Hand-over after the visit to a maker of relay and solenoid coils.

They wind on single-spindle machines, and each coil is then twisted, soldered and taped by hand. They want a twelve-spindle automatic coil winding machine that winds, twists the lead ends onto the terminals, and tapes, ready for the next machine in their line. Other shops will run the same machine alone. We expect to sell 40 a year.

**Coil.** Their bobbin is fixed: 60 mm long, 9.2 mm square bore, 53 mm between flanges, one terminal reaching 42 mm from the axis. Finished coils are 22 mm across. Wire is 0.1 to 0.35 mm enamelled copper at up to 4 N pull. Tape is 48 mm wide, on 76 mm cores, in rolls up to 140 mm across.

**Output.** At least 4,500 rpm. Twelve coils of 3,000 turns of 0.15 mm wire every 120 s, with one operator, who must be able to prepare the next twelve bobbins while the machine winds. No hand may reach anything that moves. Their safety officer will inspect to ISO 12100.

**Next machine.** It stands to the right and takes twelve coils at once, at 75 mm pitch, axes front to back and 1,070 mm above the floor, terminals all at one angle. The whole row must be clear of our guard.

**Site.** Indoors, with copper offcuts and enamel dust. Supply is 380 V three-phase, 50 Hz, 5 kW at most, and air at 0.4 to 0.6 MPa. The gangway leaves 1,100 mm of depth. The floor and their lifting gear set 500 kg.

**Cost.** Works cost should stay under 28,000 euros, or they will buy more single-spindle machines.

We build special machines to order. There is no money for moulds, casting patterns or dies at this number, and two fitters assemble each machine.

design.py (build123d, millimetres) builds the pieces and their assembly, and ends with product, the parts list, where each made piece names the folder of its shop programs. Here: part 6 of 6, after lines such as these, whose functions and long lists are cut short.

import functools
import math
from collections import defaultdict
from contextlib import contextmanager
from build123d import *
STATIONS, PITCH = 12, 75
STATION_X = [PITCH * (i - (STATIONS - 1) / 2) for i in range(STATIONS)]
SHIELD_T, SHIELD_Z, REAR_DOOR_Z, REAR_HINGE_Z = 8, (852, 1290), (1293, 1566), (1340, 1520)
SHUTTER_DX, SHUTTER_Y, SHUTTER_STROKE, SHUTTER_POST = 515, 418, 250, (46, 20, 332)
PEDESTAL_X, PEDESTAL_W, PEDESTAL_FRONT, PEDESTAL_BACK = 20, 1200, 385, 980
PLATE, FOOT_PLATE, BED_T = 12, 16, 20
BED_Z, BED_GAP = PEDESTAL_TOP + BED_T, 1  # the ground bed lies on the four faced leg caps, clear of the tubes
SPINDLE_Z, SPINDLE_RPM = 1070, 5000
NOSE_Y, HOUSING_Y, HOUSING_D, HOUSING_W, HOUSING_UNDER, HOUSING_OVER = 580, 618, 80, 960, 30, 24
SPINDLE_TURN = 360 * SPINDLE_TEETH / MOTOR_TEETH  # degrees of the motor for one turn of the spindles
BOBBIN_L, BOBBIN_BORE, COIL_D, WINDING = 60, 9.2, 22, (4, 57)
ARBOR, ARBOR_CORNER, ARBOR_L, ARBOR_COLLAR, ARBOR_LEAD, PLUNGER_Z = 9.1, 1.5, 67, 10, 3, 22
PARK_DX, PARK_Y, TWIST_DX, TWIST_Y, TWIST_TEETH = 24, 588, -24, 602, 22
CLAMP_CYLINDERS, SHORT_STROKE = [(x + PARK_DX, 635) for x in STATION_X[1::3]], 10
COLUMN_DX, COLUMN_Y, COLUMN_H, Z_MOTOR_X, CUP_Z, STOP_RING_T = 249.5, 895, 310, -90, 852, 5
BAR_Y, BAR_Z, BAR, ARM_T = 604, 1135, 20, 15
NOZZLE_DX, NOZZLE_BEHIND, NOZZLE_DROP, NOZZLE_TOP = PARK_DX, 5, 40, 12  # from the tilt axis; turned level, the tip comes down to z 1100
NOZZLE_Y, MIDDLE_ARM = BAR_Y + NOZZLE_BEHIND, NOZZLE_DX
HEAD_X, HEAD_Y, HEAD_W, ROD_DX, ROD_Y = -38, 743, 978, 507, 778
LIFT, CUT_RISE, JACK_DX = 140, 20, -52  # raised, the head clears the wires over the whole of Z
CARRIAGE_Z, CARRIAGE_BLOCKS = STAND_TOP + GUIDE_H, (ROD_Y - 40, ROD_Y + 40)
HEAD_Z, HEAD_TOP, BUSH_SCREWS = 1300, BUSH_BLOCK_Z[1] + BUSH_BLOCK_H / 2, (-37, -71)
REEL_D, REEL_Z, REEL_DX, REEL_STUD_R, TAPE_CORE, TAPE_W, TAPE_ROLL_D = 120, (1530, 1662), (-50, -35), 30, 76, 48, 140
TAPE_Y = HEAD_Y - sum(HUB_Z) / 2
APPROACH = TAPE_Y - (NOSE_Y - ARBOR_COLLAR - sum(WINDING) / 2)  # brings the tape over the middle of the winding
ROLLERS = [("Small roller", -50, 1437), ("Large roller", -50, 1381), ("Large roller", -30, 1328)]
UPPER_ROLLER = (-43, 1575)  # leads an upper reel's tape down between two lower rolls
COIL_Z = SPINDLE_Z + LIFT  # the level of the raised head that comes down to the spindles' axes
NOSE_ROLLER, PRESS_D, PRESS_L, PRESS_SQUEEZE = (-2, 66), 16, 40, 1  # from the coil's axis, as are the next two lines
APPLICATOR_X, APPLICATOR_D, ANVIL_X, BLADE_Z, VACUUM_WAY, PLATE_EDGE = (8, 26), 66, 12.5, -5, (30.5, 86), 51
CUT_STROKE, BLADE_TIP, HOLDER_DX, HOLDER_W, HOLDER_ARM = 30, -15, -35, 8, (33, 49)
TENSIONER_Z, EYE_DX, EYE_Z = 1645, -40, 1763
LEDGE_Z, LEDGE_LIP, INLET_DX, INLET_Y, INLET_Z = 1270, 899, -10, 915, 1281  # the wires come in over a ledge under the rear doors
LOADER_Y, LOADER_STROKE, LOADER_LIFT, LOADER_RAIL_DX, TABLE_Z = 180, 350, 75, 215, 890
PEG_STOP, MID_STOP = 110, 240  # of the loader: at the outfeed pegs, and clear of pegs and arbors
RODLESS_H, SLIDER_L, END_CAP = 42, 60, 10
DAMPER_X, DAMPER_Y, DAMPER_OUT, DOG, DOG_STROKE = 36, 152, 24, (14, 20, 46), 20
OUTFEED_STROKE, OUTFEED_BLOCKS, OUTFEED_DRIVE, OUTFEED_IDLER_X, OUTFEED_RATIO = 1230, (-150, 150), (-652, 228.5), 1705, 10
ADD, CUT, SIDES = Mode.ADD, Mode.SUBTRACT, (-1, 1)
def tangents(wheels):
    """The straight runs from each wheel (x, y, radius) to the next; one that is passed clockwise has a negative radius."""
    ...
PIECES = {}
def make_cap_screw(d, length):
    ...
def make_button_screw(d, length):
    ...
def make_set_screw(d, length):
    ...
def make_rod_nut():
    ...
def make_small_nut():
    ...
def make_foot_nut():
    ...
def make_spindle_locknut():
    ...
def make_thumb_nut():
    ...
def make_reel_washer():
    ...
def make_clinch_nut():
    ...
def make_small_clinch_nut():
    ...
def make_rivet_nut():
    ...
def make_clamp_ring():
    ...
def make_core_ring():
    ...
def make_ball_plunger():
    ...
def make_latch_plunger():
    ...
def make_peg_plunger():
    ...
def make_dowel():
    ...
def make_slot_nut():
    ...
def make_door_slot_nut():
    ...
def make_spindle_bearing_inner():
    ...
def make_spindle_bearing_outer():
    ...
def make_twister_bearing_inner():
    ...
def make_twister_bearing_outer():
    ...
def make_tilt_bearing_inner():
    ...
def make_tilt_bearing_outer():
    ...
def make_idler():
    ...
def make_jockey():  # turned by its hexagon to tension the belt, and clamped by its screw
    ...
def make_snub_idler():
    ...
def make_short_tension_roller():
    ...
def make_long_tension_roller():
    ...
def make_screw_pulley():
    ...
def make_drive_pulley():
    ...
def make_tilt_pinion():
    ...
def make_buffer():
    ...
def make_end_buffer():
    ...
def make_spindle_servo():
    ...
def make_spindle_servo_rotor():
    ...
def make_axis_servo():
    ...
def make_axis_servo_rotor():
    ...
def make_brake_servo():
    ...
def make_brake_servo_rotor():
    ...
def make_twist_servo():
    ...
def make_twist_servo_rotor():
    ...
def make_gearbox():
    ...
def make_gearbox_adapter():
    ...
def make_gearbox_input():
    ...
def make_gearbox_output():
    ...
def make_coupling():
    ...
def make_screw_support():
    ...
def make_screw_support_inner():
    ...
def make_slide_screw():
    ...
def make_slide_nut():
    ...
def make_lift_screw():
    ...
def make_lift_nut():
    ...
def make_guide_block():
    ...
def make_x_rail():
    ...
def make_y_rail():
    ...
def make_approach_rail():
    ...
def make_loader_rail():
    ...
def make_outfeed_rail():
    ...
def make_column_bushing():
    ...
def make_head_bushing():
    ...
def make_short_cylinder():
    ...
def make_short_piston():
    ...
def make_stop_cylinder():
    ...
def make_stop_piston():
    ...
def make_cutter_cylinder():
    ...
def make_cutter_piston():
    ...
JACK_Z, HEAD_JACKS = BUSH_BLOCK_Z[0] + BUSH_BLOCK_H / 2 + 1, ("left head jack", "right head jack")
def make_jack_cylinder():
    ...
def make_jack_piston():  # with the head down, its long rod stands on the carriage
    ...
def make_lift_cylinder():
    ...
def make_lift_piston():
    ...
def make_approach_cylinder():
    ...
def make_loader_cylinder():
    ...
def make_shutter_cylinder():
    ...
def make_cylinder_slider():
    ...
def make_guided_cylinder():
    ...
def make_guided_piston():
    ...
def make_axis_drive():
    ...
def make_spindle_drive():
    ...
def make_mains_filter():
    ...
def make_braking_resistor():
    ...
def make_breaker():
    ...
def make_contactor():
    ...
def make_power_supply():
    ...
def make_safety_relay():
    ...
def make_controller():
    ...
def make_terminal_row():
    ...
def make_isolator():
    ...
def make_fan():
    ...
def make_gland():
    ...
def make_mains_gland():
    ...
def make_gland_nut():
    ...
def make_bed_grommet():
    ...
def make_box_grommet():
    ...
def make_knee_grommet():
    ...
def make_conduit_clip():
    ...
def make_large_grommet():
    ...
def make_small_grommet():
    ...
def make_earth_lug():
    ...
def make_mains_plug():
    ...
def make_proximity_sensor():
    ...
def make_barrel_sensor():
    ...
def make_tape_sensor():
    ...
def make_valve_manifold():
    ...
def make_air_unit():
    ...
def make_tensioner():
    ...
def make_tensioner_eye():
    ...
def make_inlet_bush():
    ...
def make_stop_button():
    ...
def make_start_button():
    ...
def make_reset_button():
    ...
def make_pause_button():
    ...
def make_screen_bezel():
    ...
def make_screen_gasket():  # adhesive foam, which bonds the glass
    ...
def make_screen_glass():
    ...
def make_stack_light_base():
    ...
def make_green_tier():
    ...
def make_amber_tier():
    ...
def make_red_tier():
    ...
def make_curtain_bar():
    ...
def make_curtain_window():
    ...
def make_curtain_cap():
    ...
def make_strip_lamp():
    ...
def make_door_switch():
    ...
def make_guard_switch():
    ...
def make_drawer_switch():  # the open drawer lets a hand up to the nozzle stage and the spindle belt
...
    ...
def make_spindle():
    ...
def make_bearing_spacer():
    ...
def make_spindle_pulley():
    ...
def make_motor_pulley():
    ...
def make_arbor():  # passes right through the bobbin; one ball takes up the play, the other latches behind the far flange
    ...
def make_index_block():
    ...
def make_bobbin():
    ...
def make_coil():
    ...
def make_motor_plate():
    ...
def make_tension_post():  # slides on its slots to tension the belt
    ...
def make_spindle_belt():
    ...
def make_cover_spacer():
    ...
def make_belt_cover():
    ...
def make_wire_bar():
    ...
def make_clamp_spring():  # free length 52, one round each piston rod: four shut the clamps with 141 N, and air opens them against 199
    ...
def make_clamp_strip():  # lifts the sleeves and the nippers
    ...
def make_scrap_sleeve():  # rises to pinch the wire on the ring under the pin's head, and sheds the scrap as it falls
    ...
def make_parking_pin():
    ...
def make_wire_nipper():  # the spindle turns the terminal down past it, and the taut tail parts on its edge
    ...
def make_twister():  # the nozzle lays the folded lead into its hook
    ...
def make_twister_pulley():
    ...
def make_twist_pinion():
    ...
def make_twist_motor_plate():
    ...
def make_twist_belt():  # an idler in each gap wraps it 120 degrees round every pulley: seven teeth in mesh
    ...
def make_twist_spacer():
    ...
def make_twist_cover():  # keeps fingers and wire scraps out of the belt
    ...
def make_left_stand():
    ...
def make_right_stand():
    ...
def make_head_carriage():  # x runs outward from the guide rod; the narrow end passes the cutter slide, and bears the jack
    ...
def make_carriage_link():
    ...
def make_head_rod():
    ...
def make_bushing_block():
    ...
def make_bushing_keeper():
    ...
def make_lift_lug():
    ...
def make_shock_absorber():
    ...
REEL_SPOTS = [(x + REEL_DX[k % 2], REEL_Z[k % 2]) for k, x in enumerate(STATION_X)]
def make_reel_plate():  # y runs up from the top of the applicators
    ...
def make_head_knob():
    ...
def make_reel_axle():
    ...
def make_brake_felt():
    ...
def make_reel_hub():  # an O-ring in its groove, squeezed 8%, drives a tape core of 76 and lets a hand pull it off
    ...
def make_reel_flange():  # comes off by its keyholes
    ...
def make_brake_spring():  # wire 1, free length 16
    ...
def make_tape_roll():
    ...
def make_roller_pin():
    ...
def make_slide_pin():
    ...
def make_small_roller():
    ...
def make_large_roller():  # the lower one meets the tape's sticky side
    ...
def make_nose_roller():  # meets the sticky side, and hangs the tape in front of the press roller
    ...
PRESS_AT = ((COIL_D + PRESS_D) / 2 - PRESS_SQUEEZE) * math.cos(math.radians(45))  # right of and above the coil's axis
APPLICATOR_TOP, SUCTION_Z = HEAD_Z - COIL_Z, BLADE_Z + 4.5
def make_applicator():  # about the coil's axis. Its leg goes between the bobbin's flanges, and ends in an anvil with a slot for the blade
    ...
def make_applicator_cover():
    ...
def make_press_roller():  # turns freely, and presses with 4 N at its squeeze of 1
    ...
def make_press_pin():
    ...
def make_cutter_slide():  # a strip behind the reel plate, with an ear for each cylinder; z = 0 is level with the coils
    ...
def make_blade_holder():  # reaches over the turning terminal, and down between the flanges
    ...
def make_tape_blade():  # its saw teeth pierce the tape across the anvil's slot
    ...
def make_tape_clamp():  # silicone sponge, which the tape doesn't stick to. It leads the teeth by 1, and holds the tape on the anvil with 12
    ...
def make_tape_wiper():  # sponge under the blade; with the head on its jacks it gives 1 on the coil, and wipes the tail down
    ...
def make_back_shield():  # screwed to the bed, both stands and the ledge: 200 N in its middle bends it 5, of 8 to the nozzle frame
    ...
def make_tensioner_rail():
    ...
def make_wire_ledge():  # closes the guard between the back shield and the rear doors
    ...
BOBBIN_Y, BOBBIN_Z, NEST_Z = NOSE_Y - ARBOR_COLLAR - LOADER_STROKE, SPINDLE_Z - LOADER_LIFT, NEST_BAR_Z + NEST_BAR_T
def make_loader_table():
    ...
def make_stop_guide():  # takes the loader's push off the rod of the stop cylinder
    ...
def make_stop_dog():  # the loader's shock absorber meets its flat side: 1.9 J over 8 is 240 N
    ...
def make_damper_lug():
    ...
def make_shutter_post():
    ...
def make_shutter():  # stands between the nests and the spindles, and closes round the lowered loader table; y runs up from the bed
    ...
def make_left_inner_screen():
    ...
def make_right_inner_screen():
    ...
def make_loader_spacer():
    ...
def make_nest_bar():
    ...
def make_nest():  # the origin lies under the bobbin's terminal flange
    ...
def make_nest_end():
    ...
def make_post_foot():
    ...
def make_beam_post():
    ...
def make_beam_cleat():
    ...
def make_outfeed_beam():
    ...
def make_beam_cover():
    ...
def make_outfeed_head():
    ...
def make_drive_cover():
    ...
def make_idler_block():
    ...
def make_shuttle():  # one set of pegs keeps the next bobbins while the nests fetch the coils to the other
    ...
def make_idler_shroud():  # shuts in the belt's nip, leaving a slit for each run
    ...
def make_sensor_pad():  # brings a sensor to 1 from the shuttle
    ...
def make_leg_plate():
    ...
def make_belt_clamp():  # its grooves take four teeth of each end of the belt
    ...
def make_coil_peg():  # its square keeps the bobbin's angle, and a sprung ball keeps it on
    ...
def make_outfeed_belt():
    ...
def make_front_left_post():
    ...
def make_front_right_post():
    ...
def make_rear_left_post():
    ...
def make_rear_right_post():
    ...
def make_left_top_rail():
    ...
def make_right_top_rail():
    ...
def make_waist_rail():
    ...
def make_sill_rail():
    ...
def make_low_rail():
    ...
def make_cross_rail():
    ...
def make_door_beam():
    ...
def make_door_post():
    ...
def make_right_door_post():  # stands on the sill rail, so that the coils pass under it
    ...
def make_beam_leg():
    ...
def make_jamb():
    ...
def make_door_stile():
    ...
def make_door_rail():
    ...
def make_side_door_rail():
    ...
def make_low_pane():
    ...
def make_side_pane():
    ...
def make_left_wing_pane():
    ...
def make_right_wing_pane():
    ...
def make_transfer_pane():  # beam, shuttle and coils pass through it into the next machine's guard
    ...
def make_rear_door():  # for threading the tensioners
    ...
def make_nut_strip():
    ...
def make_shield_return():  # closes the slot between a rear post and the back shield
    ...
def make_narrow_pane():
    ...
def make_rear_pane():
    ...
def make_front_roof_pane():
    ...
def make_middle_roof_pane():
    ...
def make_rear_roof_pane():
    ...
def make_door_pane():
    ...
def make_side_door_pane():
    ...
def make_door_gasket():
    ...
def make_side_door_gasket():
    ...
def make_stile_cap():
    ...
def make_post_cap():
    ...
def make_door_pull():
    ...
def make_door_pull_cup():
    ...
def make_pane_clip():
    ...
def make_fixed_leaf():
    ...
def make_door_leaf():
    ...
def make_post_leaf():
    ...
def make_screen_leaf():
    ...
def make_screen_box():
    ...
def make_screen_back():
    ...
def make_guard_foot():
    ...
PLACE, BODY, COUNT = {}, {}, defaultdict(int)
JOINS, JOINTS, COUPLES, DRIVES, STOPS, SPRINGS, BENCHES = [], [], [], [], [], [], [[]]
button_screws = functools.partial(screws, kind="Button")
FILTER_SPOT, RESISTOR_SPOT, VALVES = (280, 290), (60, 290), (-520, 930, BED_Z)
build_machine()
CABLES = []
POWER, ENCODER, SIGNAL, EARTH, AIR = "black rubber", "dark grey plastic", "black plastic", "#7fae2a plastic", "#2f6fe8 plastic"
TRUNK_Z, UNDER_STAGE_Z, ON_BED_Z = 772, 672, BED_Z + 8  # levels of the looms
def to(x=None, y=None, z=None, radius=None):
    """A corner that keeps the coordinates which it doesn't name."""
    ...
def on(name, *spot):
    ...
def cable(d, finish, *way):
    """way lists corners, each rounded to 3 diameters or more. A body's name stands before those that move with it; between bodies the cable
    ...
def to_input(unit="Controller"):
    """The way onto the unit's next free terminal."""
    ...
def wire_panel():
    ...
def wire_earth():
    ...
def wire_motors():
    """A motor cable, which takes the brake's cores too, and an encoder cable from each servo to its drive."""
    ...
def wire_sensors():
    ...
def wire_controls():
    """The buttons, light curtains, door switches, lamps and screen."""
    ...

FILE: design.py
def pipe_air():
    """Two tubes from a valve to each cylinder, and the taping head's conduits: signals on the left, air on the right."""
    head, carriage, (hole_x, hole_y) = "tape lift", "tape approach", BED_CABLE_HOLES[0]
    left_arch = [on("Conduit clip-1", 0, -20, 12.5), to(z=1710, radius=110), (-535, 792, 1710), carriage, (-649, 815, 1540), to(z=1355)]
    right_arch = [on("Conduit clip-2", 0, -20, 12.5), to(z=1570, radius=66), (530, None, 1684, 90), to(x=690, radius=75), to(z=1600), carriage, (600, 813.5, 1515), (556, 813.5, 1456)]
    cable(22, POWER, head, *left_arch)
    cable(22, POWER, head, *right_arch)
    cable(8, AIR, on("Air unit-1", 40, 0, 28), to(y=770), to(x=-684), to(z=ON_BED_Z + 8), to(y=VALVES[1] + 4), to(x=VALVES[0] - 85))

    def rolling_loop(x):
        return to(x=x), to(y=ROD_Y - 10), "frame", (x, ROD_Y - 10 - APPROACH / 2, 1110)

    def to_valves(side, k):
        """Round the back of a stand to one end of the manifold."""
        return to(y=VALVES[1] + 27 - 7 * (k % 2)), to(z=BED_Z + 5 + 7 * (k // 2)), to(x=VALVES[0] + 85 * side)

    def by_right_arch(k):
        return to(x=right_arch[0][0]), *right_arch[1:-1], (541 + 4 * (k % 2), 813.5, 1438), to(z=1280 + 5 * k), *rolling_loop(660 + 5 * k), *to_valves(1, k % 2)

    def over_bed(k):
        return to(x=-585 + 8 * k), to(y=VALVES[1] - 30)

    def under_table(k):
        return to(y=320), to(z=TABLE_Z - 8), to(y=390 + 5 * k), to(x=-240), "frame", (-340, 480 + 5 * k, ON_BED_Z)

    def through_bed(k):
        return to(x=hole_x - 45), to(y=hole_y + 10 - 4 * k), to(x=hole_x - 8), to(z=600), *to_input()

    # reed switches of the stop, loader, clamp, loader lift, approach, tape lift and cutter cylinders, and the pressure switch
    cable(3, SIGNAL, "loader lift", on("Stop cylinder-1", -17, 8, -21), *under_table(-1), *through_bed(0))
    cable(4, SIGNAL, "loader lift", on("Loader cylinder-1", -20, 23, 3), to(x=-50), to(z=TABLE_Z - 14), to(y=400), to(x=-240), "frame", (-340, 468, ON_BED_Z), *through_bed(1))
    cable(3, SIGNAL, on("Short cylinder-1", -17, 0, -38), to(x=-385), to(y=522), to(z=ON_BED_Z), *through_bed(2))
    cable(3, SIGNAL, on("Guided cylinder-1", -74, 20, -85), to(x=-420), to(z=UNDER_STAGE_Z), *to_input())
    cable(3, SIGNAL, on("Approach cylinder-1", 60, 23, 3), to(z=945), to(hole_x - 75, hole_y - 30), *through_bed(-1))
    cable(3, SIGNAL, carriage, on("Lift cylinder-1", 12, -22.5, 20), to(y=822), *rolling_loop(-740), to(y=hole_y - 30), to(z=950), *through_bed(3))
    cable(3, SIGNAL, head, on("Cutter cylinder-1", -25, 8, -26), to(z=1375), to(x=left_arch[0][0]), to(z=1420), left_arch[0], *left_arch[1:-1], to(z=1295),
          *rolling_loop(-758), to(y=hole_y - 30), to(z=955), *through_bed(4))
    cable(4, SIGNAL, on("Air unit-1", 40, 12, 16), to(y=hole_y - 4), to(x=-668), to(z=960), to(x=hole_x - 8), to(z=600), *to_input())
    cable(3, SIGNAL, head, on("Jack cylinder-1", -25, -10.5, -10), to(x=left_arch[0][0]), *left_arch[1:-1], to(z=1300), *rolling_loop(-763), to(y=hole_y - 30), to(z=950), *through_bed(5))
    cable(4, AIR, on("Guided cylinder-1", -74, 20, -85), to(x=hole_x + 3), to(y=hole_y - 20), to(z=ON_BED_Z + 10), to(y=VALVES[1] - 30))  # the loader lift's rod lock
    for x in STATION_X:  # vacuum, from each anvil to a common line behind the reel plate
        way = [(x + VACUUM_WAY[0], TAPE_Y, COIL_Z + 8), to(z=COIL_Z + VACUUM_WAY[1]), to(y=HEAD_Y + PLATE + 8)]
        cable(4, "white plastic", head, *way, to(x=min(x + VACUUM_WAY[0] + PITCH + 13, STATION_X[-2] + 44)))
    cable(4, "white plastic", head, (STATION_X[-2] + 44, HEAD_Y + PLATE + 8, COIL_Z + VACUUM_WAY[1]), to(z=1440), to(y=813.5), *by_right_arch(4))
    for n, side in enumerate(SIDES):  # air that releases the rod locks
        cable(4, SIGNAL, carriage, on(f"Lift cylinder-{n + 1}", 14, 22.5 * side, 168), to(y=844), to(z=CARRIAGE_Z + 44), *rolling_loop(HEAD_X + side * 697), *to_valves(side, 6))
    starts = ([on("Tape sensor-1", 0, 10, 3), on("Tape sensor-1", 0, 84, 3), to(x=left_arch[0][0]), to(y=left_arch[0][1])],
              [on("Tape sensor-2", 0, 10, 3), to(z=1410), to(x=380), to(z=HEAD_Z + 159), to(y=left_arch[0][1]), to(x=left_arch[0][0])])
    for k, end in enumerate(SIDES):
        cable(3, SIGNAL, head, *starts[k], *left_arch[1:-1], to(z=1285 + 5 * k), *rolling_loop(-748 - 5 * k), to(y=hole_y + 12 + 4 * k), to(z=940), to(x=hole_x - 16),
              to(z=600), *to_input())
        port = on("Cutter cylinder-2", -25, 0, 20 * end - 31)
        cable(4, AIR, head, on("Cutter cylinder-1", -25, 0, 20 * end - 31), to(z=1428 + 5 * k), to(x=port[0]), port)
        cable(4, AIR, head, port, to(z=1480 - 5 * k), to(y=813.5), *by_right_arch(k))
        for n in (1, 2):
            cable(4, AIR, head, on(f"Jack cylinder-{n}", 10, 23, 14 * end - 22), to(y=815), *(by_right_arch(2 + k)[1:] if n == 2 else [to(x=right_arch[0][0] - 23)]))
        caps = [on(f"Shutter cylinder-{n + 1}", end * (SHUTTER_STROKE + SLIDER_L + END_CAP) / 2, 23 * side, 8 + 6 * k) for n, side in enumerate(SIDES)]
        left, right = ([cap, *[to(x=side * (SHUTTER_DX - 37)), to(z=BED_Z + 3)] * k, to(x=side * (SHUTTER_DX - 65)), to(y=440 + 5 * k)] for side, cap in zip(SIDES, caps))
        cable(4, AIR, *right, to(x=65 - SHUTTER_DX), to(y=470))
        cable(4, AIR, *left[:-1], to(y=500), *over_bed(6 + k))
        for n in range(1, len(CLAMP_CYLINDERS)):
            cable(4, AIR, on(f"Short cylinder-{n + 1}", -17, 6 * end, -34), on(f"Short cylinder-{n}", 17, 6 * end, -34))
        cable(4, AIR, on("Short cylinder-1", -17, 6 * end, -34), to(x=-400 - 6 * end), to(y=514 + 3 * end), to(z=ON_BED_Z), *over_bed(4 + k))
        cable(4, AIR, "loader lift", on("Stop cylinder-1", -17, 0, 11 * end - 21), *under_table(k), *over_bed(2 + k))
        cable(4, AIR, "loader lift", on("Loader cylinder-1", end * (LOADER_STROKE + SLIDER_L + END_CAP) / 2, 23, 20), to(x=-60 - 55 * k), to(y=395 + 75 * end), to(z=TABLE_Z - 8),
              to(y=410 + 4 * end), to(x=-240), "frame", (-340, 500 + 5 * k, ON_BED_Z), *over_bed(k))
        cable(6, AIR, on("Guided cylinder-1", -74, 20, 30 * end - 85), to(x=hole_x + 10 + 7 * k), to(y=hole_y - 14 + 5 * k), to(z=ON_BED_Z + 10), to(y=VALVES[1] - 30))
        for n, side in enumerate(SIDES):
            cap = on(f"Approach cylinder-{n + 1}", end * (APPROACH + SLIDER_L + END_CAP) / 2, -23 * side, 20 + 4 * end)
            cable(6, SIGNAL, cap, to(z=935), *to_valves(side, 2 + k))
            port = on(f"Lift cylinder-{n + 1}", 4 * end, 22.5 * side, 160 if k else 15)
            cable(6, SIGNAL, carriage, port, to(y=830 + 7 * k), *[to(z=CARRIAGE_Z + 36)] * k, *rolling_loop(HEAD_X + side * (684 + 7 * k)), *to_valves(side, 4 + k))


def thread_up():
    """Each wire from its inlet over the tensioner's felt, brake wheel and eye, through eyelet and nozzle to its parking pin; tape from the two full reels."""
    eye_y, eyelet_z, nozzle_y = on("Tensioner eye-1", 0, 0, 0)[1], BAR_Z + BAR / 2 - EYELET_SUNK + 9, NOZZLE_Y
    for k, x in enumerate(STATION_X):
        unit, eye_x, nozzle_x = f"Tensioner-{k + 1}", x + EYE_DX, x + NOZZLE_DX
        cable(0.3, "copper", (x + INLET_DX, PEDESTAL_BACK + SHIELD_T, INLET_Z), to(y=INLET_Y - 5, radius=3), (*on(unit, 30, -90, 8), 30), (*on(unit, 30, 38, 8), 9),
              (*on(unit, 30, 38, 27.5), 9), (*on(unit, 30, -35, 27.5), 22), (*on(unit, 30, -35, 73), 22), (*on(unit, 30, 60, 73), 30), (eye_x, eye_y + 9, EYE_Z - 20, 10),
              to(z=EYE_Z + 8.5, radius=8.5), to(y=eye_y - 9, radius=8.5), to(z=TENSIONER_Z - 43, radius=3), (nozzle_x, LEDGE_LIP - 9, LEDGE_Z + 16, 3),
              to(z=LEDGE_Z + 10), "nozzle Z", (nozzle_x, COLUMN_Y + EYELET_DY + 5, eyelet_z + 20), to(z=eyelet_z, radius=3), to(y=COLUMN_Y + EYELET_DY - 5),
              "nozzle tilt", (nozzle_x, nozzle_y + 8, BAR_Z + NOZZLE_TOP + 0.5), to(y=nozzle_y, radius=2), to(z=BAR_Z - NOZZLE_DROP),
              "frame", (nozzle_x, PARK_Y + 6, SPINDLE_Z - 1), to(y=PARK_Y + 3))
    for k in (-2, -1):
        x, (reel_x, reel_z) = STATION_X[k], REEL_SPOTS[k]
        (_, *first), (_, *second), (_, *third) = ROLLERS
        wheels = [(reel_x - x, reel_z, -TAPE_ROLL_D / 2), (*(UPPER_ROLLER if k % 2 else first), 7.7), (*second, 12.7), (*third, -12.7),
                  (NOSE_ROLLER[0], COIL_Z + NOSE_ROLLER[1], -7.7), (PRESS_AT, COIL_Z + PRESS_AT, PRESS_D / 2 + 0.2),
                  (ANVIL_X - 2.2, COIL_Z + SUCTION_Z + 1, -2), (ANVIL_X - 0.2, COIL_Z + BLADE_Z, 0)]
        through = [["tape lift", [round(x + p.X, 1), TAPE_Y, round(p.Y, 1)], [round(way.X, 3), 0, round(way.Y, 3)]]
                   for start, end in tangents(wheels) for way in [(end - start).normalized()] for p in (start, end)]
        CABLES.append({"d": 0.2, "finish": "#e2c25a plastic", "through": through})


def lay_cables():
    wire_panel()
    wire_earth()
    wire_motors()
    wire_sensors()
    wire_controls()
    pipe_air()
    thread_up()


lay_cables()

def copies(piece, shape):
    return [PLACE[f"{piece}-{k + 1}"] * shape for k in range(COUNT[piece])]


if __name__ == "__main__":
    assembly = Compound(children=[
        *copies("Front leg", make_front_leg()),  # Front leg
        *copies("Long tube", make_long_tube()),  # Long tube
        *copies("Side tube", make_side_tube()),  # Side tube
        *copies("Rear leg", make_rear_leg()),  # Rear leg
        *copies("Leg cap", make_leg_cap()),  # Leg cap
        *copies("Foot plate", make_foot_plate()),  # Foot plate
        *copies("Stage pad", make_stage_pad()),  # Stage pad
        *copies("Recess liner", make_recess_liner()),  # Recess liner
        *copies("Lift pad", make_lift_pad()),  # Lift pad
        *copies("Recess side", make_recess_side()),  # Recess side
        *copies("Runner bar", make_runner_bar()),  # Runner bar
        *copies("Panel bar", make_panel_bar()),  # Panel bar
        *copies("Bay roof", make_bay_roof()),  # Bay roof
        *copies("Bay floor", make_bay_floor()),  # Bay floor
        *copies("Left panel", make_left_panel()),  # Left panel
        *copies("Clinch nut", make_clinch_nut()),  # Clinch nut
        *copies("Right panel", make_right_panel()),  # Right panel
        *copies("Switch plate", make_switch_plate()),  # Switch plate
        *copies("Small clinch nut", make_small_clinch_nut()),  # Small clinch nut
        *copies("Knee", make_knee()),  # Knee
        *copies("Knee cover", make_knee_cover()),  # Knee cover
        *copies("Apron bearer", make_apron_bearer()),  # Apron bearer
        *copies("Earth boss", make_earth_boss()),  # Earth boss
        *copies("Knee grommet", make_knee_grommet()),  # Knee grommet
        *copies("Bay entry", make_bay_entry()),  # Bay entry
        *copies("Machine foot", make_machine_foot()),  # Machine foot
        *copies("Machine foot pad", make_machine_foot_pad()),  # Machine foot pad
        *copies("Foot nut", make_foot_nut()),  # Foot nut
        *copies("Runner outer", make_runner_outer()),  # Runner outer
        *copies("Runner inner", make_runner_inner()),  # Runner inner
        *copies("Drawer", make_drawer()),  # Drawer
        *copies("Drawer handle", make_drawer_handle()),  # Drawer handle
        *copies("Drawer switch", make_drawer_switch()),  # Drawer switch
        *copies("Drawer magnet", make_drawer_magnet()),  # Drawer magnet
        *copies("Stage base", make_stage_base()),  # Stage base
        *copies("Rail riser", make_rail_riser()),  # Rail riser
        *copies("X rail", make_x_rail()),  # X rail
        *copies("Guide block", make_guide_block()),  # Guide block
        *copies("Stop block", make_stop_block()),  # Stop block
        *copies("End buffer", make_end_buffer()),  # End buffer
        *copies("Motor bracket", make_motor_bracket()),  # Motor bracket
        *copies("Screw support", make_screw_support()),  # Screw support
        *copies("Screw support inner", make_screw_support_inner()),  # Screw support inner
        *copies("Slide screw", make_slide_screw()),  # Slide screw
        *copies("Slide nut", make_slide_nut()),  # Slide nut
        *copies("X nut block", make_x_nut_block()),  # X nut block
        *copies("Coupling", make_coupling()),  # Coupling
        *copies("Axis servo", make_axis_servo()),  # Axis servo
        *copies("Axis servo rotor", make_axis_servo_rotor()),  # Axis servo rotor
        *copies("Proximity sensor", make_proximity_sensor()),  # Proximity sensor
        *copies("X plate", make_x_plate()),  # X plate
        *copies("Y rail", make_y_rail()),  # Y rail
        *copies("Y nut block", make_y_nut_block()),  # Y nut block
        *copies("Y plate", make_y_plate()),  # Y plate
        *copies("Support ring", make_support_ring()),  # Support ring
        *copies("Lift screw", make_lift_screw()),  # Lift screw
        *copies("Lift nut", make_lift_nut()),  # Lift nut
        *copies("Nut cup", make_nut_cup()),  # Nut cup
        *copies("Lifting rod", make_lifting_rod()),  # Lifting rod
        *copies("Stop ring", make_stop_ring()),  # Stop ring
        *copies("Column", make_column()),  # Column
        *copies("Column cap", make_column_cap()),  # Column cap
        *copies("Column bushing", make_column_bushing()),  # Column bushing
        *copies("Screw pulley", make_screw_pulley()),  # Screw pulley
        *copies("Barrel sensor", make_barrel_sensor()),  # Barrel sensor
        *copies("Brake servo", make_brake_servo()),  # Brake servo
        *copies("Brake servo rotor", make_brake_servo_rotor()),  # Brake servo rotor
        *copies("Drive pulley", make_drive_pulley()),  # Drive pulley
        *copies("Lift belt", make_lift_belt()),  # Lift belt
        *copies("Link belt", make_link_belt()),  # Link belt
        *copies("Short tension roller", make_short_tension_roller()),  # Short tension roller
        *copies("Long tension roller", make_long_tension_roller()),  # Long tension roller
        *copies("Dowel", make_dowel()),  # Dowel
        *copies("Guided cylinder", make_guided_cylinder()),  # Guided cylinder
        *copies("Guided piston", make_guided_piston()),  # Guided piston
        *copies("Bed", make_bed()),  # Bed
        *copies("Left housing foot", make_left_housing_foot()),  # Left housing foot
        *copies("Right housing foot", make_right_housing_foot()),  # Right housing foot
        *copies("Left stand", make_left_stand()),  # Left stand
        *copies("Right stand", make_right_stand()),  # Right stand
        *copies("Shutter post", make_shutter_post()),  # Shutter post
        *copies("Earth lug", make_earth_lug()),  # Earth lug
        *copies("Motor plate", make_motor_plate()),  # Motor plate
        *copies("Spindle servo", make_spindle_servo()),  # Spindle servo
        *copies("Spindle servo rotor", make_spindle_servo_rotor()),  # Spindle servo rotor
        *copies("Motor pulley", make_motor_pulley()),  # Motor pulley
        *copies("Bed grommet", make_bed_grommet()),  # Bed grommet
        *copies("Scrap pan", make_scrap_pan()),  # Scrap pan
        *copies("Tension post", make_tension_post()),  # Tension post
        *copies("Idler", make_idler()),  # Idler
        *copies("Spindle housing", make_spindle_housing()),  # Spindle housing
        *copies("Spindle bearing outer", make_spindle_bearing_outer()),  # Spindle bearing outer
        *copies("Spindle bearing inner", make_spindle_bearing_inner()),  # Spindle bearing inner
        *copies("Bearing spacer", make_bearing_spacer()),  # Bearing spacer
        *copies("Bearing cap", make_bearing_cap()),  # Bearing cap
        *copies("Spindle", make_spindle()),  # Spindle
        *copies("Index block", make_index_block()),  # Index block
        *copies("Spindle pulley", make_spindle_pulley()),  # Spindle pulley
        *copies("Spindle locknut", make_spindle_locknut()),  # Spindle locknut
        *copies("Arbor", make_arbor()),  # Arbor
        *copies("Ball plunger", make_ball_plunger()),  # Ball plunger
        *copies("Latch plunger", make_latch_plunger()),  # Latch plunger
        *copies("Spindle belt", make_spindle_belt()),  # Spindle belt
        *copies("Cover spacer", make_cover_spacer()),  # Cover spacer
        *copies("Belt cover", make_belt_cover()),  # Belt cover
        *copies("Twist motor plate", make_twist_motor_plate()),  # Twist motor plate
        *copies("Twist servo", make_twist_servo()),  # Twist servo
        *copies("Twist servo rotor", make_twist_servo_rotor()),  # Twist servo rotor
        *copies("Twist pinion", make_twist_pinion()),  # Twist pinion
        *copies("Wire bar", make_wire_bar()),  # Wire bar
        *copies("Twister bearing outer", make_twister_bearing_outer()),  # Twister bearing outer
        *copies("Twister bearing inner", make_twister_bearing_inner()),  # Twister bearing inner
        *copies("Twister", make_twister()),  # Twister
        *copies("Twister pulley", make_twister_pulley()),  # Twister pulley
        *copies("Snub idler", make_snub_idler()),  # Snub idler
        *copies("Short cylinder", make_short_cylinder()),  # Short cylinder
        *copies("Short piston", make_short_piston()),  # Short piston
        *copies("Clamp spring", make_clamp_spring()),  # Clamp spring
        *copies("Clamp strip", make_clamp_strip()),  # Clamp strip
        *copies("Scrap sleeve", make_scrap_sleeve()),  # Scrap sleeve
        *copies("Parking pin", make_parking_pin()),  # Parking pin
        *copies("Clamp ring", make_clamp_ring()),  # Clamp ring
        *copies("Wire nipper", make_wire_nipper()),  # Wire nipper
        *copies("Jockey", make_jockey()),  # Jockey
        *copies("Twist belt", make_twist_belt()),  # Twist belt
        *copies("Twist spacer", make_twist_spacer()),  # Twist spacer
        *copies("Twist cover", make_twist_cover()),  # Twist cover
        *copies("Electrical panel", make_electrical_panel()),  # Electrical panel
        *copies("Axis drive", make_axis_drive()),  # Axis drive
        *copies("Spindle drive", make_spindle_drive()),  # Spindle drive
        *copies("Mains filter", make_mains_filter()),  # Mains filter
        *copies("Braking resistor", make_braking_resistor()),  # Braking resistor
        *copies("Din rail", make_din_rail()),  # Din rail
        *copies("Controller", make_controller()),  # Controller
        *copies("Safety relay", make_safety_relay()),  # Safety relay
        *copies("Power supply", make_power_supply()),  # Power supply
        *copies("Contactor", make_contactor()),  # Contactor
        *copies("Breaker", make_breaker()),  # Breaker
        *copies("Terminal row", make_terminal_row()),  # Terminal row
        *copies("Mains gland", make_mains_gland()),  # Mains gland
        *copies("Gland nut", make_gland_nut()),  # Gland nut
        *copies("Isolator", make_isolator()),  # Isolator
        *copies("Stop button", make_stop_button()),  # Stop button
        *copies("Rivet nut", make_rivet_nut()),  # Rivet nut
        *copies("Rear cover", make_rear_cover()),  # Rear cover
        *copies("Fan", make_fan()),  # Fan
        *copies("Small nut", make_small_nut()),  # Small nut
        *copies("Valve manifold", make_valve_manifold()),  # Valve manifold
        *copies("Air unit", make_air_unit()),  # Air unit
        *copies("Nozzle beam", make_nozzle_beam()),  # Nozzle beam
        *copies("Wire eyelet", make_wire_eyelet()),  # Wire eyelet
        *copies("Left nozzle arm", make_left_nozzle_arm()),  # Left nozzle arm
        *copies("Tilt bearing outer", make_tilt_bearing_outer()),  # Tilt bearing outer
        *copies("Tilt bearing inner", make_tilt_bearing_inner()),  # Tilt bearing inner
        *copies("Nozzle bar", make_nozzle_bar()),  # Nozzle bar
        *copies("Drive trunnion", make_drive_trunnion()),  # Drive trunnion
        *copies("Middle trunnion", make_middle_trunnion()),  # Middle trunnion
        *copies("Nozzle", make_nozzle()),  # Nozzle
        *copies("Middle nozzle arm", make_middle_nozzle_arm()),  # Middle nozzle arm
        *copies("Middle bush", make_middle_bush()),  # Middle bush
        *copies("Right nozzle bar", make_right_nozzle_bar()),  # Right nozzle bar
        *copies("Idle trunnion", make_idle_trunnion()),  # Idle trunnion
        *copies("Right nozzle arm", make_right_nozzle_arm()),  # Right nozzle arm
        *copies("Tilt pinion", make_tilt_pinion()),  # Tilt pinion
        *copies("Tilt pulley", make_tilt_pulley()),  # Tilt pulley
        *copies("Tilt belt", make_tilt_belt()),  # Tilt belt
        *copies("Approach rail", make_approach_rail()),  # Approach rail
        *copies("Buffer", make_buffer()),  # Buffer
        *copies("Approach cylinder", make_approach_cylinder()),  # Approach cylinder
        *copies("Cylinder slider", make_cylinder_slider()),  # Cylinder slider
        *copies("Head carriage", make_head_carriage()),  # Head carriage
        *copies("Head rod", make_head_rod()),  # Head rod
        *copies("Lift cylinder", make_lift_cylinder()),  # Lift cylinder
        *copies("Lift piston", make_lift_piston()),  # Lift piston
        *copies("Carriage link", make_carriage_link()),  # Carriage link
        *copies("Reel plate", make_reel_plate()),  # Reel plate
        *copies("Bushing block", make_bushing_block()),  # Bushing block
        *copies("Head bushing", make_head_bushing()),  # Head bushing
        *copies("Bushing keeper", make_bushing_keeper()),  # Bushing keeper
        *copies("Jack cylinder", make_jack_cylinder()),  # Jack cylinder
        *copies("Jack piston", make_jack_piston()),  # Jack piston
        *copies("Lift lug", make_lift_lug()),  # Lift lug
        *copies("Conduit clip", make_conduit_clip()),  # Conduit clip
        *copies("Applicator", make_applicator()),  # Applicator
        *copies("Press roller", make_press_roller()),  # Press roller
        *copies("Press pin", make_press_pin()),  # Press pin
        *copies("Blade holder", make_blade_holder()),  # Blade holder
        *copies("Tape blade", make_tape_blade()),  # Tape blade
        *copies("Tape wiper", make_tape_wiper()),  # Tape wiper
        *copies("Tape clamp", make_tape_clamp()),  # Tape clamp
        *copies("Cutter slide", make_cutter_slide()),  # Cutter slide
        *copies("Slide pin", make_slide_pin()),  # Slide pin
        *copies("Cutter cylinder", make_cutter_cylinder()),  # Cutter cylinder
        *copies("Cutter piston", make_cutter_piston()),  # Cutter piston
        *copies("Small roller", make_small_roller()),  # Small roller
        *copies("Roller pin", make_roller_pin()),  # Roller pin
        *copies("Large roller", make_large_roller()),  # Large roller
        *copies("Nose roller", make_nose_roller()),  # Nose roller
        *copies("Applicator cover", make_applicator_cover()),  # Applicator cover
        *copies("Reel axle", make_reel_axle()),  # Reel axle
        *copies("Brake felt", make_brake_felt()),  # Brake felt
        *copies("Reel hub", make_reel_hub()),  # Reel hub
        *copies("Reel flange", make_reel_flange()),  # Reel flange
        *copies("Core ring", make_core_ring()),  # Core ring
        *copies("Reel washer", make_reel_washer()),  # Reel washer
        *copies("Brake spring", make_brake_spring()),  # Brake spring
        *copies("Thumb nut", make_thumb_nut()),  # Thumb nut
        *copies("Tape roll", make_tape_roll()),  # Tape roll
        *copies("Tape sensor", make_tape_sensor()),  # Tape sensor
        *copies("Head knob", make_head_knob()),  # Head knob
        *copies("Rod nut", make_rod_nut()),  # Rod nut
        *copies("Shock absorber", make_shock_absorber()),  # Shock absorber
        *copies("Wire ledge", make_wire_ledge()),  # Wire ledge
        *copies("Back shield", make_back_shield()),  # Back shield
        *copies("Inlet bush", make_inlet_bush()),  # Inlet bush
        *copies("Loader table", make_loader_table()),  # Loader table
        *copies("Loader rail", make_loader_rail()),  # Loader rail
        *copies("Stop guide", make_stop_guide()),  # Stop guide
        *copies("Stop cylinder", make_stop_cylinder()),  # Stop cylinder
        *copies("Stop piston", make_stop_piston()),  # Stop piston
        *copies("Stop dog", make_stop_dog()),  # Stop dog
        *copies("Loader cylinder", make_loader_cylinder()),  # Loader cylinder
        *copies("Loader spacer", make_loader_spacer()),  # Loader spacer
        *copies("Nest bar", make_nest_bar()),  # Nest bar
        *copies("Damper lug", make_damper_lug()),  # Damper lug
        *copies("Nest", make_nest()),  # Nest
        *copies("Nest end", make_nest_end()),  # Nest end
        *copies("Shutter cylinder", make_shutter_cylinder()),  # Shutter cylinder
        *copies("Guard switch", make_guard_switch()),  # Guard switch
        *copies("Shutter", make_shutter()),  # Shutter
        *copies("Left inner screen", make_left_inner_screen()),  # Left inner screen
        *copies("Right inner screen", make_right_inner_screen()),  # Right inner screen
        *copies("Apron", make_apron()),  # Apron
        *copies("Apron cheek", make_apron_cheek()),  # Apron cheek
        *copies("Apron floor", make_apron_floor()),  # Apron floor
        *copies("Box stub", make_box_stub()),  # Box stub
        *copies("Left box floor", make_left_box_floor()),  # Left box floor
        *copies("Right box floor", make_right_box_floor()),  # Right box floor
        *copies("Apron rib", make_apron_rib()),  # Apron rib
        *copies("Tray stub", make_tray_stub()),  # Tray stub
        *copies("Tray arm", make_tray_arm()),  # Tray arm
        *copies("Box grommet", make_box_grommet()),  # Box grommet
        *copies("Left button box", make_left_button_box()),  # Left button box
        *copies("Right button box", make_right_button_box()),  # Right button box
        *copies("Large grommet", make_large_grommet()),  # Large grommet
        *copies("Small grommet", make_small_grommet()),  # Small grommet
        *copies("Start button", make_start_button()),  # Start button
        *copies("Reset button", make_reset_button()),  # Reset button
        *copies("Pause button", make_pause_button()),  # Pause button
        *copies("Tray", make_tray()),  # Tray
        *copies("Tray trim", make_tray_trim()),  # Tray trim
        *copies("Beam post", make_beam_post()),  # Beam post
        *copies("Post foot", make_post_foot()),  # Post foot
        *copies("Beam cleat", make_beam_cleat()),  # Beam cleat
        *copies("Outfeed beam", make_outfeed_beam()),  # Outfeed beam
        *copies("Outfeed rail", make_outfeed_rail()),  # Outfeed rail
        *copies("Sensor pad", make_sensor_pad()),  # Sensor pad
        *copies("Outfeed head", make_outfeed_head()),  # Outfeed head
        *copies("Idler block", make_idler_block()),  # Idler block
        *copies("Gearbox", make_gearbox()),  # Gearbox
        *copies("Gearbox adapter", make_gearbox_adapter()),  # Gearbox adapter
        *copies("Gearbox input", make_gearbox_input()),  # Gearbox input
        *copies("Gearbox output", make_gearbox_output()),  # Gearbox output
        *copies("Outfeed belt", make_outfeed_belt()),  # Outfeed belt
        *copies("Idler shroud", make_idler_shroud()),  # Idler shroud
        *copies("Shuttle", make_shuttle()),  # Shuttle
        *copies("Belt clamp", make_belt_clamp()),  # Belt clamp
        *copies("Coil peg", make_coil_peg()),  # Coil peg
        *copies("Peg plunger", make_peg_plunger()),  # Peg plunger
        *copies("Beam cover", make_beam_cover()),  # Beam cover
        *copies("Drive cover", make_drive_cover()),  # Drive cover
        *copies("Coil", make_coil()),  # Coil
        *copies("Front left post", make_front_left_post()),  # Front left post
        *copies("Low rail", make_low_rail()),  # Low rail
        *copies("Waist rail", make_waist_rail()),  # Waist rail
        *copies("Left top rail", make_left_top_rail()),  # Left top rail
        *copies("Left wing pane", make_left_wing_pane()),  # Left wing pane
        *copies("Door post", make_door_post()),  # Door post
        *copies("Side pane", make_side_pane()),  # Side pane
        *copies("Pane clip", make_pane_clip()),  # Pane clip
        *copies("Low pane", make_low_pane()),  # Low pane
        *copies("Rear left post", make_rear_left_post()),  # Rear left post
        *copies("Post cap", make_post_cap()),  # Post cap
        *copies("Slot nut", make_slot_nut()),  # Slot nut
        *copies("Shield return", make_shield_return()),  # Shield return
        *copies("Guard foot", make_guard_foot()),  # Guard foot
        *copies("Cross rail", make_cross_rail()),  # Cross rail
        *copies("Door beam", make_door_beam()),  # Door beam

        *copies("Tensioner rail", make_tensioner_rail()),  # Tensioner rail
        *copies("Tensioner", make_tensioner()),  # Tensioner
        *copies("Tensioner eye", make_tensioner_eye()),  # Tensioner eye
        *copies("Door switch", make_door_switch()),  # Door switch
        *copies("Narrow pane", make_narrow_pane()),  # Narrow pane
        *copies("Jamb", make_jamb()),  # Jamb
        *copies("Front roof pane", make_front_roof_pane()),  # Front roof pane
        *copies("Middle roof pane", make_middle_roof_pane()),  # Middle roof pane
        *copies("Rear roof pane", make_rear_roof_pane()),  # Rear roof pane
        *copies("Rear pane", make_rear_pane()),  # Rear pane
        *copies("Front right post", make_front_right_post()),  # Front right post
        *copies("Sill rail", make_sill_rail()),  # Sill rail
        *copies("Right top rail", make_right_top_rail()),  # Right top rail
        *copies("Right wing pane", make_right_wing_pane()),  # Right wing pane
        *copies("Right door post", make_right_door_post()),  # Right door post
        *copies("Transfer pane", make_transfer_pane()),  # Transfer pane
        *copies("Rear right post", make_rear_right_post()),  # Rear right post
        *copies("Door pane", make_door_pane()),  # Door pane
        *copies("Door gasket", make_door_gasket()),  # Door gasket
        *copies("Door pull", make_door_pull()),  # Door pull
        *copies("Door pull cup", make_door_pull_cup()),  # Door pull cup
        *copies("Door rail", make_door_rail()),  # Door rail
        *copies("Door stile", make_door_stile()),  # Door stile
        *copies("Stile cap", make_stile_cap()),  # Stile cap
        *copies("Door slot nut", make_door_slot_nut()),  # Door slot nut
        *copies("Fixed leaf", make_fixed_leaf()),  # Fixed leaf
        *copies("Door leaf", make_door_leaf()),  # Door leaf
        *copies("Rear door", make_rear_door()),  # Rear door
        *copies("Nut strip", make_nut_strip()),  # Nut strip
        *copies("Curtain cap", make_curtain_cap()),  # Curtain cap
        *copies("Curtain bar", make_curtain_bar()),  # Curtain bar
        *copies("Curtain window", make_curtain_window()),  # Curtain window
        *copies("Side door pane", make_side_door_pane()),  # Side door pane
        *copies("Side door gasket", make_side_door_gasket()),  # Side door gasket
        *copies("Side door rail", make_side_door_rail()),  # Side door rail
        *copies("Strip lamp", make_strip_lamp()),  # Strip lamp
        *copies("Stack light base", make_stack_light_base()),  # Stack light base
        *copies("Green tier", make_green_tier()),  # Green tier
        *copies("Amber tier", make_amber_tier()),  # Amber tier
        *copies("Red tier", make_red_tier()),  # Red tier
        *copies("Beam leg", make_beam_leg()),  # Beam leg
        *copies("Leg plate", make_leg_plate()),  # Leg plate
        *copies("Post leaf", make_post_leaf()),  # Post leaf
        *copies("Screen leaf", make_screen_leaf()),  # Screen leaf
        *copies("Screen box", make_screen_box()),  # Screen box
        *copies("Screen bezel", make_screen_bezel()),  # Screen bezel
        *copies("Screen gasket", make_screen_gasket()),  # Screen gasket
        *copies("Screen glass", make_screen_glass()),  # Screen glass
        *copies("Gland", make_gland()),  # Gland
        *copies("Screen back", make_screen_back()),  # Screen back
        *copies("Mains plug", make_mains_plug()),  # Mains plug
        *copies("Bobbin", make_bobbin()),  # Bobbin
        *copies("Button screw M3x6", make_button_screw(3, 6)),  # Button screw M3x6
        *copies("Button screw M3x10", make_button_screw(3, 10)),  # Button screw M3x10
        *copies("Button screw M4x6", make_button_screw(4, 6)),  # Button screw M4x6
        *copies("Button screw M4x8", make_button_screw(4, 8)),  # Button screw M4x8
        *copies("Button screw M4x10", make_button_screw(4, 10)),  # Button screw M4x10
        *copies("Button screw M4x16", make_button_screw(4, 16)),  # Button screw M4x16
        *copies("Button screw M5x6", make_button_screw(5, 6)),  # Button screw M5x6
        *copies("Button screw M5x8", make_button_screw(5, 8)),  # Button screw M5x8
        *copies("Button screw M5x10", make_button_screw(5, 10)),  # Button screw M5x10
        *copies("Button screw M5x12", make_button_screw(5, 12)),  # Button screw M5x12
        *copies("Button screw M5x16", make_button_screw(5, 16)),  # Button screw M5x16
        *copies("Button screw M5x20", make_button_screw(5, 20)),  # Button screw M5x20
        *copies("Button screw M6x10", make_button_screw(6, 10)),  # Button screw M6x10
        *copies("Button screw M6x12", make_button_screw(6, 12)),  # Button screw M6x12
        *copies("Cap screw M3x12", make_cap_screw(3, 12)),  # Cap screw M3x12
        *copies("Cap screw M4x12", make_cap_screw(4, 12)),  # Cap screw M4x12
        *copies("Cap screw M4x16", make_cap_screw(4, 16)),  # Cap screw M4x16
        *copies("Cap screw M4x20", make_cap_screw(4, 20)),  # Cap screw M4x20
        *copies("Cap screw M4x35", make_cap_screw(4, 35)),  # Cap screw M4x35
        *copies("Cap screw M4x40", make_cap_screw(4, 40)),  # Cap screw M4x40
        *copies("Cap screw M4x45", make_cap_screw(4, 45)),  # Cap screw M4x45
        *copies("Cap screw M5x12", make_cap_screw(5, 12)),  # Cap screw M5x12
        *copies("Cap screw M5x16", make_cap_screw(5, 16)),  # Cap screw M5x16
        *copies("Cap screw M5x20", make_cap_screw(5, 20)),  # Cap screw M5x20
        *copies("Cap screw M5x25", make_cap_screw(5, 25)),  # Cap screw M5x25
        *copies("Cap screw M5x35", make_cap_screw(5, 35)),  # Cap screw M5x35
        *copies("Cap screw M5x50", make_cap_screw(5, 50)),  # Cap screw M5x50
        *copies("Cap screw M6x12", make_cap_screw(6, 12)),  # Cap screw M6x12
        *copies("Cap screw M6x16", make_cap_screw(6, 16)),  # Cap screw M6x16
        *copies("Cap screw M6x20", make_cap_screw(6, 20)),  # Cap screw M6x20
        *copies("Cap screw M6x25", make_cap_screw(6, 25)),  # Cap screw M6x25
        *copies("Cap screw M6x30", make_cap_screw(6, 30)),  # Cap screw M6x30
        *copies("Cap screw M6x35", make_cap_screw(6, 35)),  # Cap screw M6x35
        *copies("Cap screw M8x16", make_cap_screw(8, 16)),  # Cap screw M8x16
        *copies("Cap screw M8x20", make_cap_screw(8, 20)),  # Cap screw M8x20
        *copies("Cap screw M8x25", make_cap_screw(8, 25)),  # Cap screw M8x25
        *copies("Cap screw M8x30", make_cap_screw(8, 30)),  # Cap screw M8x30
        *copies("Cap screw M8x70", make_cap_screw(8, 70)),  # Cap screw M8x70
        *copies("Cap screw M10x25", make_cap_screw(10, 25)),  # Cap screw M10x25
        *copies("Cap screw M10x60", make_cap_screw(10, 60)),  # Cap screw M10x60
        *copies("Cap screw M12x20", make_cap_screw(12, 20)),  # Cap screw M12x20
        *copies("Set screw M3x3", make_set_screw(3, 3)),  # Set screw M3x3
        *copies("Set screw M3x4", make_set_screw(3, 4)),  # Set screw M3x4
        *copies("Set screw M4x5", make_set_screw(4, 5)),  # Set screw M4x5
        *copies("Set screw M4x8", make_set_screw(4, 8)),  # Set screw M4x8
        *copies("Set screw M4x10", make_set_screw(4, 10)),  # Set screw M4x10
        *copies("Set screw M5x6", make_set_screw(5, 6)),  # Set screw M5x6
        *copies("Set screw M5x8", make_set_screw(5, 8)),  # Set screw M5x8
        *copies("Set screw M5x10", make_set_screw(5, 10)),  # Set screw M5x10
        *copies("Set screw M5x20", make_set_screw(5, 20)),  # Set screw M5x20
        *copies("Set screw M5x30", make_set_screw(5, 30)),  # Set screw M5x30
        *copies("Set screw M6x10", make_set_screw(6, 10)),  # Set screw M6x10
    ])

    over_coil, beside_twister = NOSE_Y - ARBOR_COLLAR - NOZZLE_Y, TWIST_DX - NOZZLE_DX + 6
    product = {
        "name": "Twelve-spindle automatic coil winding and taping machine",
        "yearly": 40,

        "pieces": PIECES,
        "bodies": {body: [name for name in BODY if BODY[name] == body] for body in dict.fromkeys(BODY.values())},
        "joins": JOINS,
        "joints": sorted(JOINTS, key=lambda j: ["frame", "nozzle X", "nozzle Y", "nozzle Z", "loader lift", "tape approach", "tape lift"].index(j["on"])),
        "stops": STOPS,
        "couples": COUPLES,
        "drives": DRIVES,
        "springs": SPRINGS,
        "tools": [{"on": "Arbor-1", "at": (STATION_X[0], NOSE_Y - ARBOR_COLLAR - 25, SPINDLE_Z), "payload_kg": 0.2},
                  {"on": "Nozzle-6", "at": (NOZZLE_X[5], NOZZLE_Y, BAR_Z - NOZZLE_DROP), "payload_kg": 0.4 * STATIONS},  # the pull of twelve wires
                  {"on": "Nest bar-1", "at": (0, LOADER_Y, NEST_Z), "payload_kg": 0.2 * STATIONS}],
        # Supply rails
        #   380 V 3P+N+PE, 8 A at 5 kW: plug, isolator 25 A, breaker 16 A, filter, contactor 18 A, terminal row.
        #   Panel, pedestal, bed, rear cover, apron and guard each have an earth lead of their own.
        #   220 V, each phase to N, behind the contactor: L1 the spindle drive (9 A); L2 axis drives 1 to 3, L3 axis drives 4 to 6 (2.5 A each), all on 1.5 mm2.
        #   24 V 5 A from the power supply, ahead of the contactor: PLC 0.6 A, screen 0.35, lamp 0.75, curtains 0.35, valves 0.4, brake 0.3,
        #   contactor 0.25, fan 0.2, stack light 0.15, safety relay 0.15, guard locks 1.0, sensors and buttons 0.35: 4.85 A.
        #   Air 0.4 to 0.6 MPa: service unit, then a 3/2 dump valve for each of the two zones. Winding zone: 5/2 valves for wire clamps, cutters,
        #   approach and jacks, an open-centre 5/3 for the tape lift, a 3/2 for its rod locks, and the ejector. Loading zone: 5/2 valves for shutter,
        #   loader lift and loader stop, an open-centre 5/3 for the loader, and a 3/2 for the lift's rod lock.
        #   The pilot check block under the shutter's valve shuts in both of its lines when the air is dumped, so that the shutter can't fall.
        # Motors: each has a black motor cable and a grey encoder cable to its drive; the drives hang on the PLC's bus.
        #   Axis drive-1 outfeed, -2 nozzle tilt, -3 nozzle Y, -4 nozzle Z and its brake, -5 nozzle X, -6 twisters: 2.8 A, peak 8.5 A, on 0.75 mm2.
        #   Spindle drive, with the braking resistor: 7.5 A, peak 16 A at its torque limit of 10 N m, on 1.5 mm2.
        # Safety relay, a lead each: both stop buttons, both start buttons, reset, the curtain's sender and receiver, the front and side doors, the rear doors,
        #   the shutter's and the drawer's switch, the next machine's guard (a white lead), valve manifold, contactor, three safe-torque-off lines, and its state to the PLC.
        #   A stop button, a door or the drawer brakes all drives; 0.3 s later it drops torque and contactor. It dumps the air at once: brake, rod locks and
        #   wire clamps close. The five doors stay locked until then, and only reset starts again.
        #   The spindles turn only with the shutter shut; nozzles, twisters and head move only then, or under both start buttons.
        #   Shutter, loader and outfeed move only while both start buttons, 1220 apart, are held and the curtain is clear; letting go dumps their air,
        #   locks the lift and takes the outfeed's torque off. The shuttle leaves the guard only while the next machine's guard is shut.
        # PLC inputs, a lead each: home and two limits of X and of Y, home and limit of Z and of the outfeed, tilt home, spindle index, two tape
        #   sensors, the wire-break contacts, the reed switches of eight air axes, pressure switch, pause, and a white handshake lead. The manifold's
        #   lead brings the vacuum switch, which stays open if the tape is missing at any station.
        # PLC outputs: valve manifold, stack light, strip lamp. The screen's lead runs in its conduit. The fan runs from the power supply.
        "cables": CABLES,
        "order": BENCHES[0],
        "show": [
            {"move": {"wire clamps": SHORT_STROKE, "nozzle X": -7, "nozzle Y": beside_twister}, "seconds": 0.3},
            {"move": {"nozzle Z": -26, "twisters": 360}, "seconds": 0.3},
            {"move": {"nozzle Z": 25, "twisters": 1080}, "seconds": 0.4},
            {"move": {"nozzle X": over_coil - 8, "nozzle Y": -COIL_D / 2 - NOZZLE_DX, "nozzle Z": 0}, "seconds": 0.4},
            {"move": {"spindle drive": -3 * SPINDLE_TURN, "nozzle X": over_coil - 53}, "seconds": 1, "steady": True},
            {"move": {"spindle drive": -6 * SPINDLE_TURN, "nozzle X": over_coil - 8}, "seconds": 1, "steady": True},
            {"move": {"nozzle X": 0, "nozzle Z": 10, "nozzle tilt": -90, "wire clamps": 0}, "seconds": 0.5},
            {"move": {"nozzle Y": 6 - NOZZLE_DX, "nozzle X": -3, "nozzle Z": -26}, "seconds": 0.3},
            {"move": {"nozzle Z": 0}, "seconds": 0.2},
            {"move": {"nozzle X": 0, "nozzle Y": 0, "nozzle tilt": 0, "wire clamps": SHORT_STROKE}, "seconds": 0.5},
            {"move": {"tape approach": -APPROACH}, "seconds": 0.9},
            {"move": {"tape lift": -LIFT}, "seconds": 0.7},
            {"move": {"spindle drive": -4 * SPINDLE_TURN, "reel 11": -115, "reel 12": -115}, "seconds": 0.6},
            {"move": {"tape lift": CUT_RISE - LIFT, **dict.fromkeys(HEAD_JACKS, CUT_RISE), "reel 11": -130, "reel 12": -130}, "seconds": 0.2},
            {"move": {"tape cutters": CUT_STROKE}, "seconds": 0.2},
            {"move": {"spindle drive": -3 * SPINDLE_TURN}, "seconds": 0.3},
            {"move": {"tape cutters": 0, "tape lift": 0, **dict.fromkeys(HEAD_JACKS, 0)}, "seconds": 0.6},
            {"move": {"tape approach": 0, "shutter": SHUTTER_STROKE}, "seconds": 0.9},
            {"move": {"loader": MID_STOP}, "seconds": 0.8},
            {"move": {"loader lift": LOADER_LIFT, "loader stop": DOG_STROKE}, "seconds": 0.8},
            {"move": {"loader": PEG_STOP}, "seconds": 0.4},
            {"move": {"loader": MID_STOP}, "seconds": 0.4},
            {"move": {"loader lift": 0, "loader stop": 0, "outfeed": OUTFEED_STROKE}, "seconds": 2.5},
        ],
        "carries": [{"on": ["Tray-1"], "newtons": 200}],
        "spec": {"grams": 500000, "size": [None, 1100, None], "volts": 380, "watts": 5000},
    }
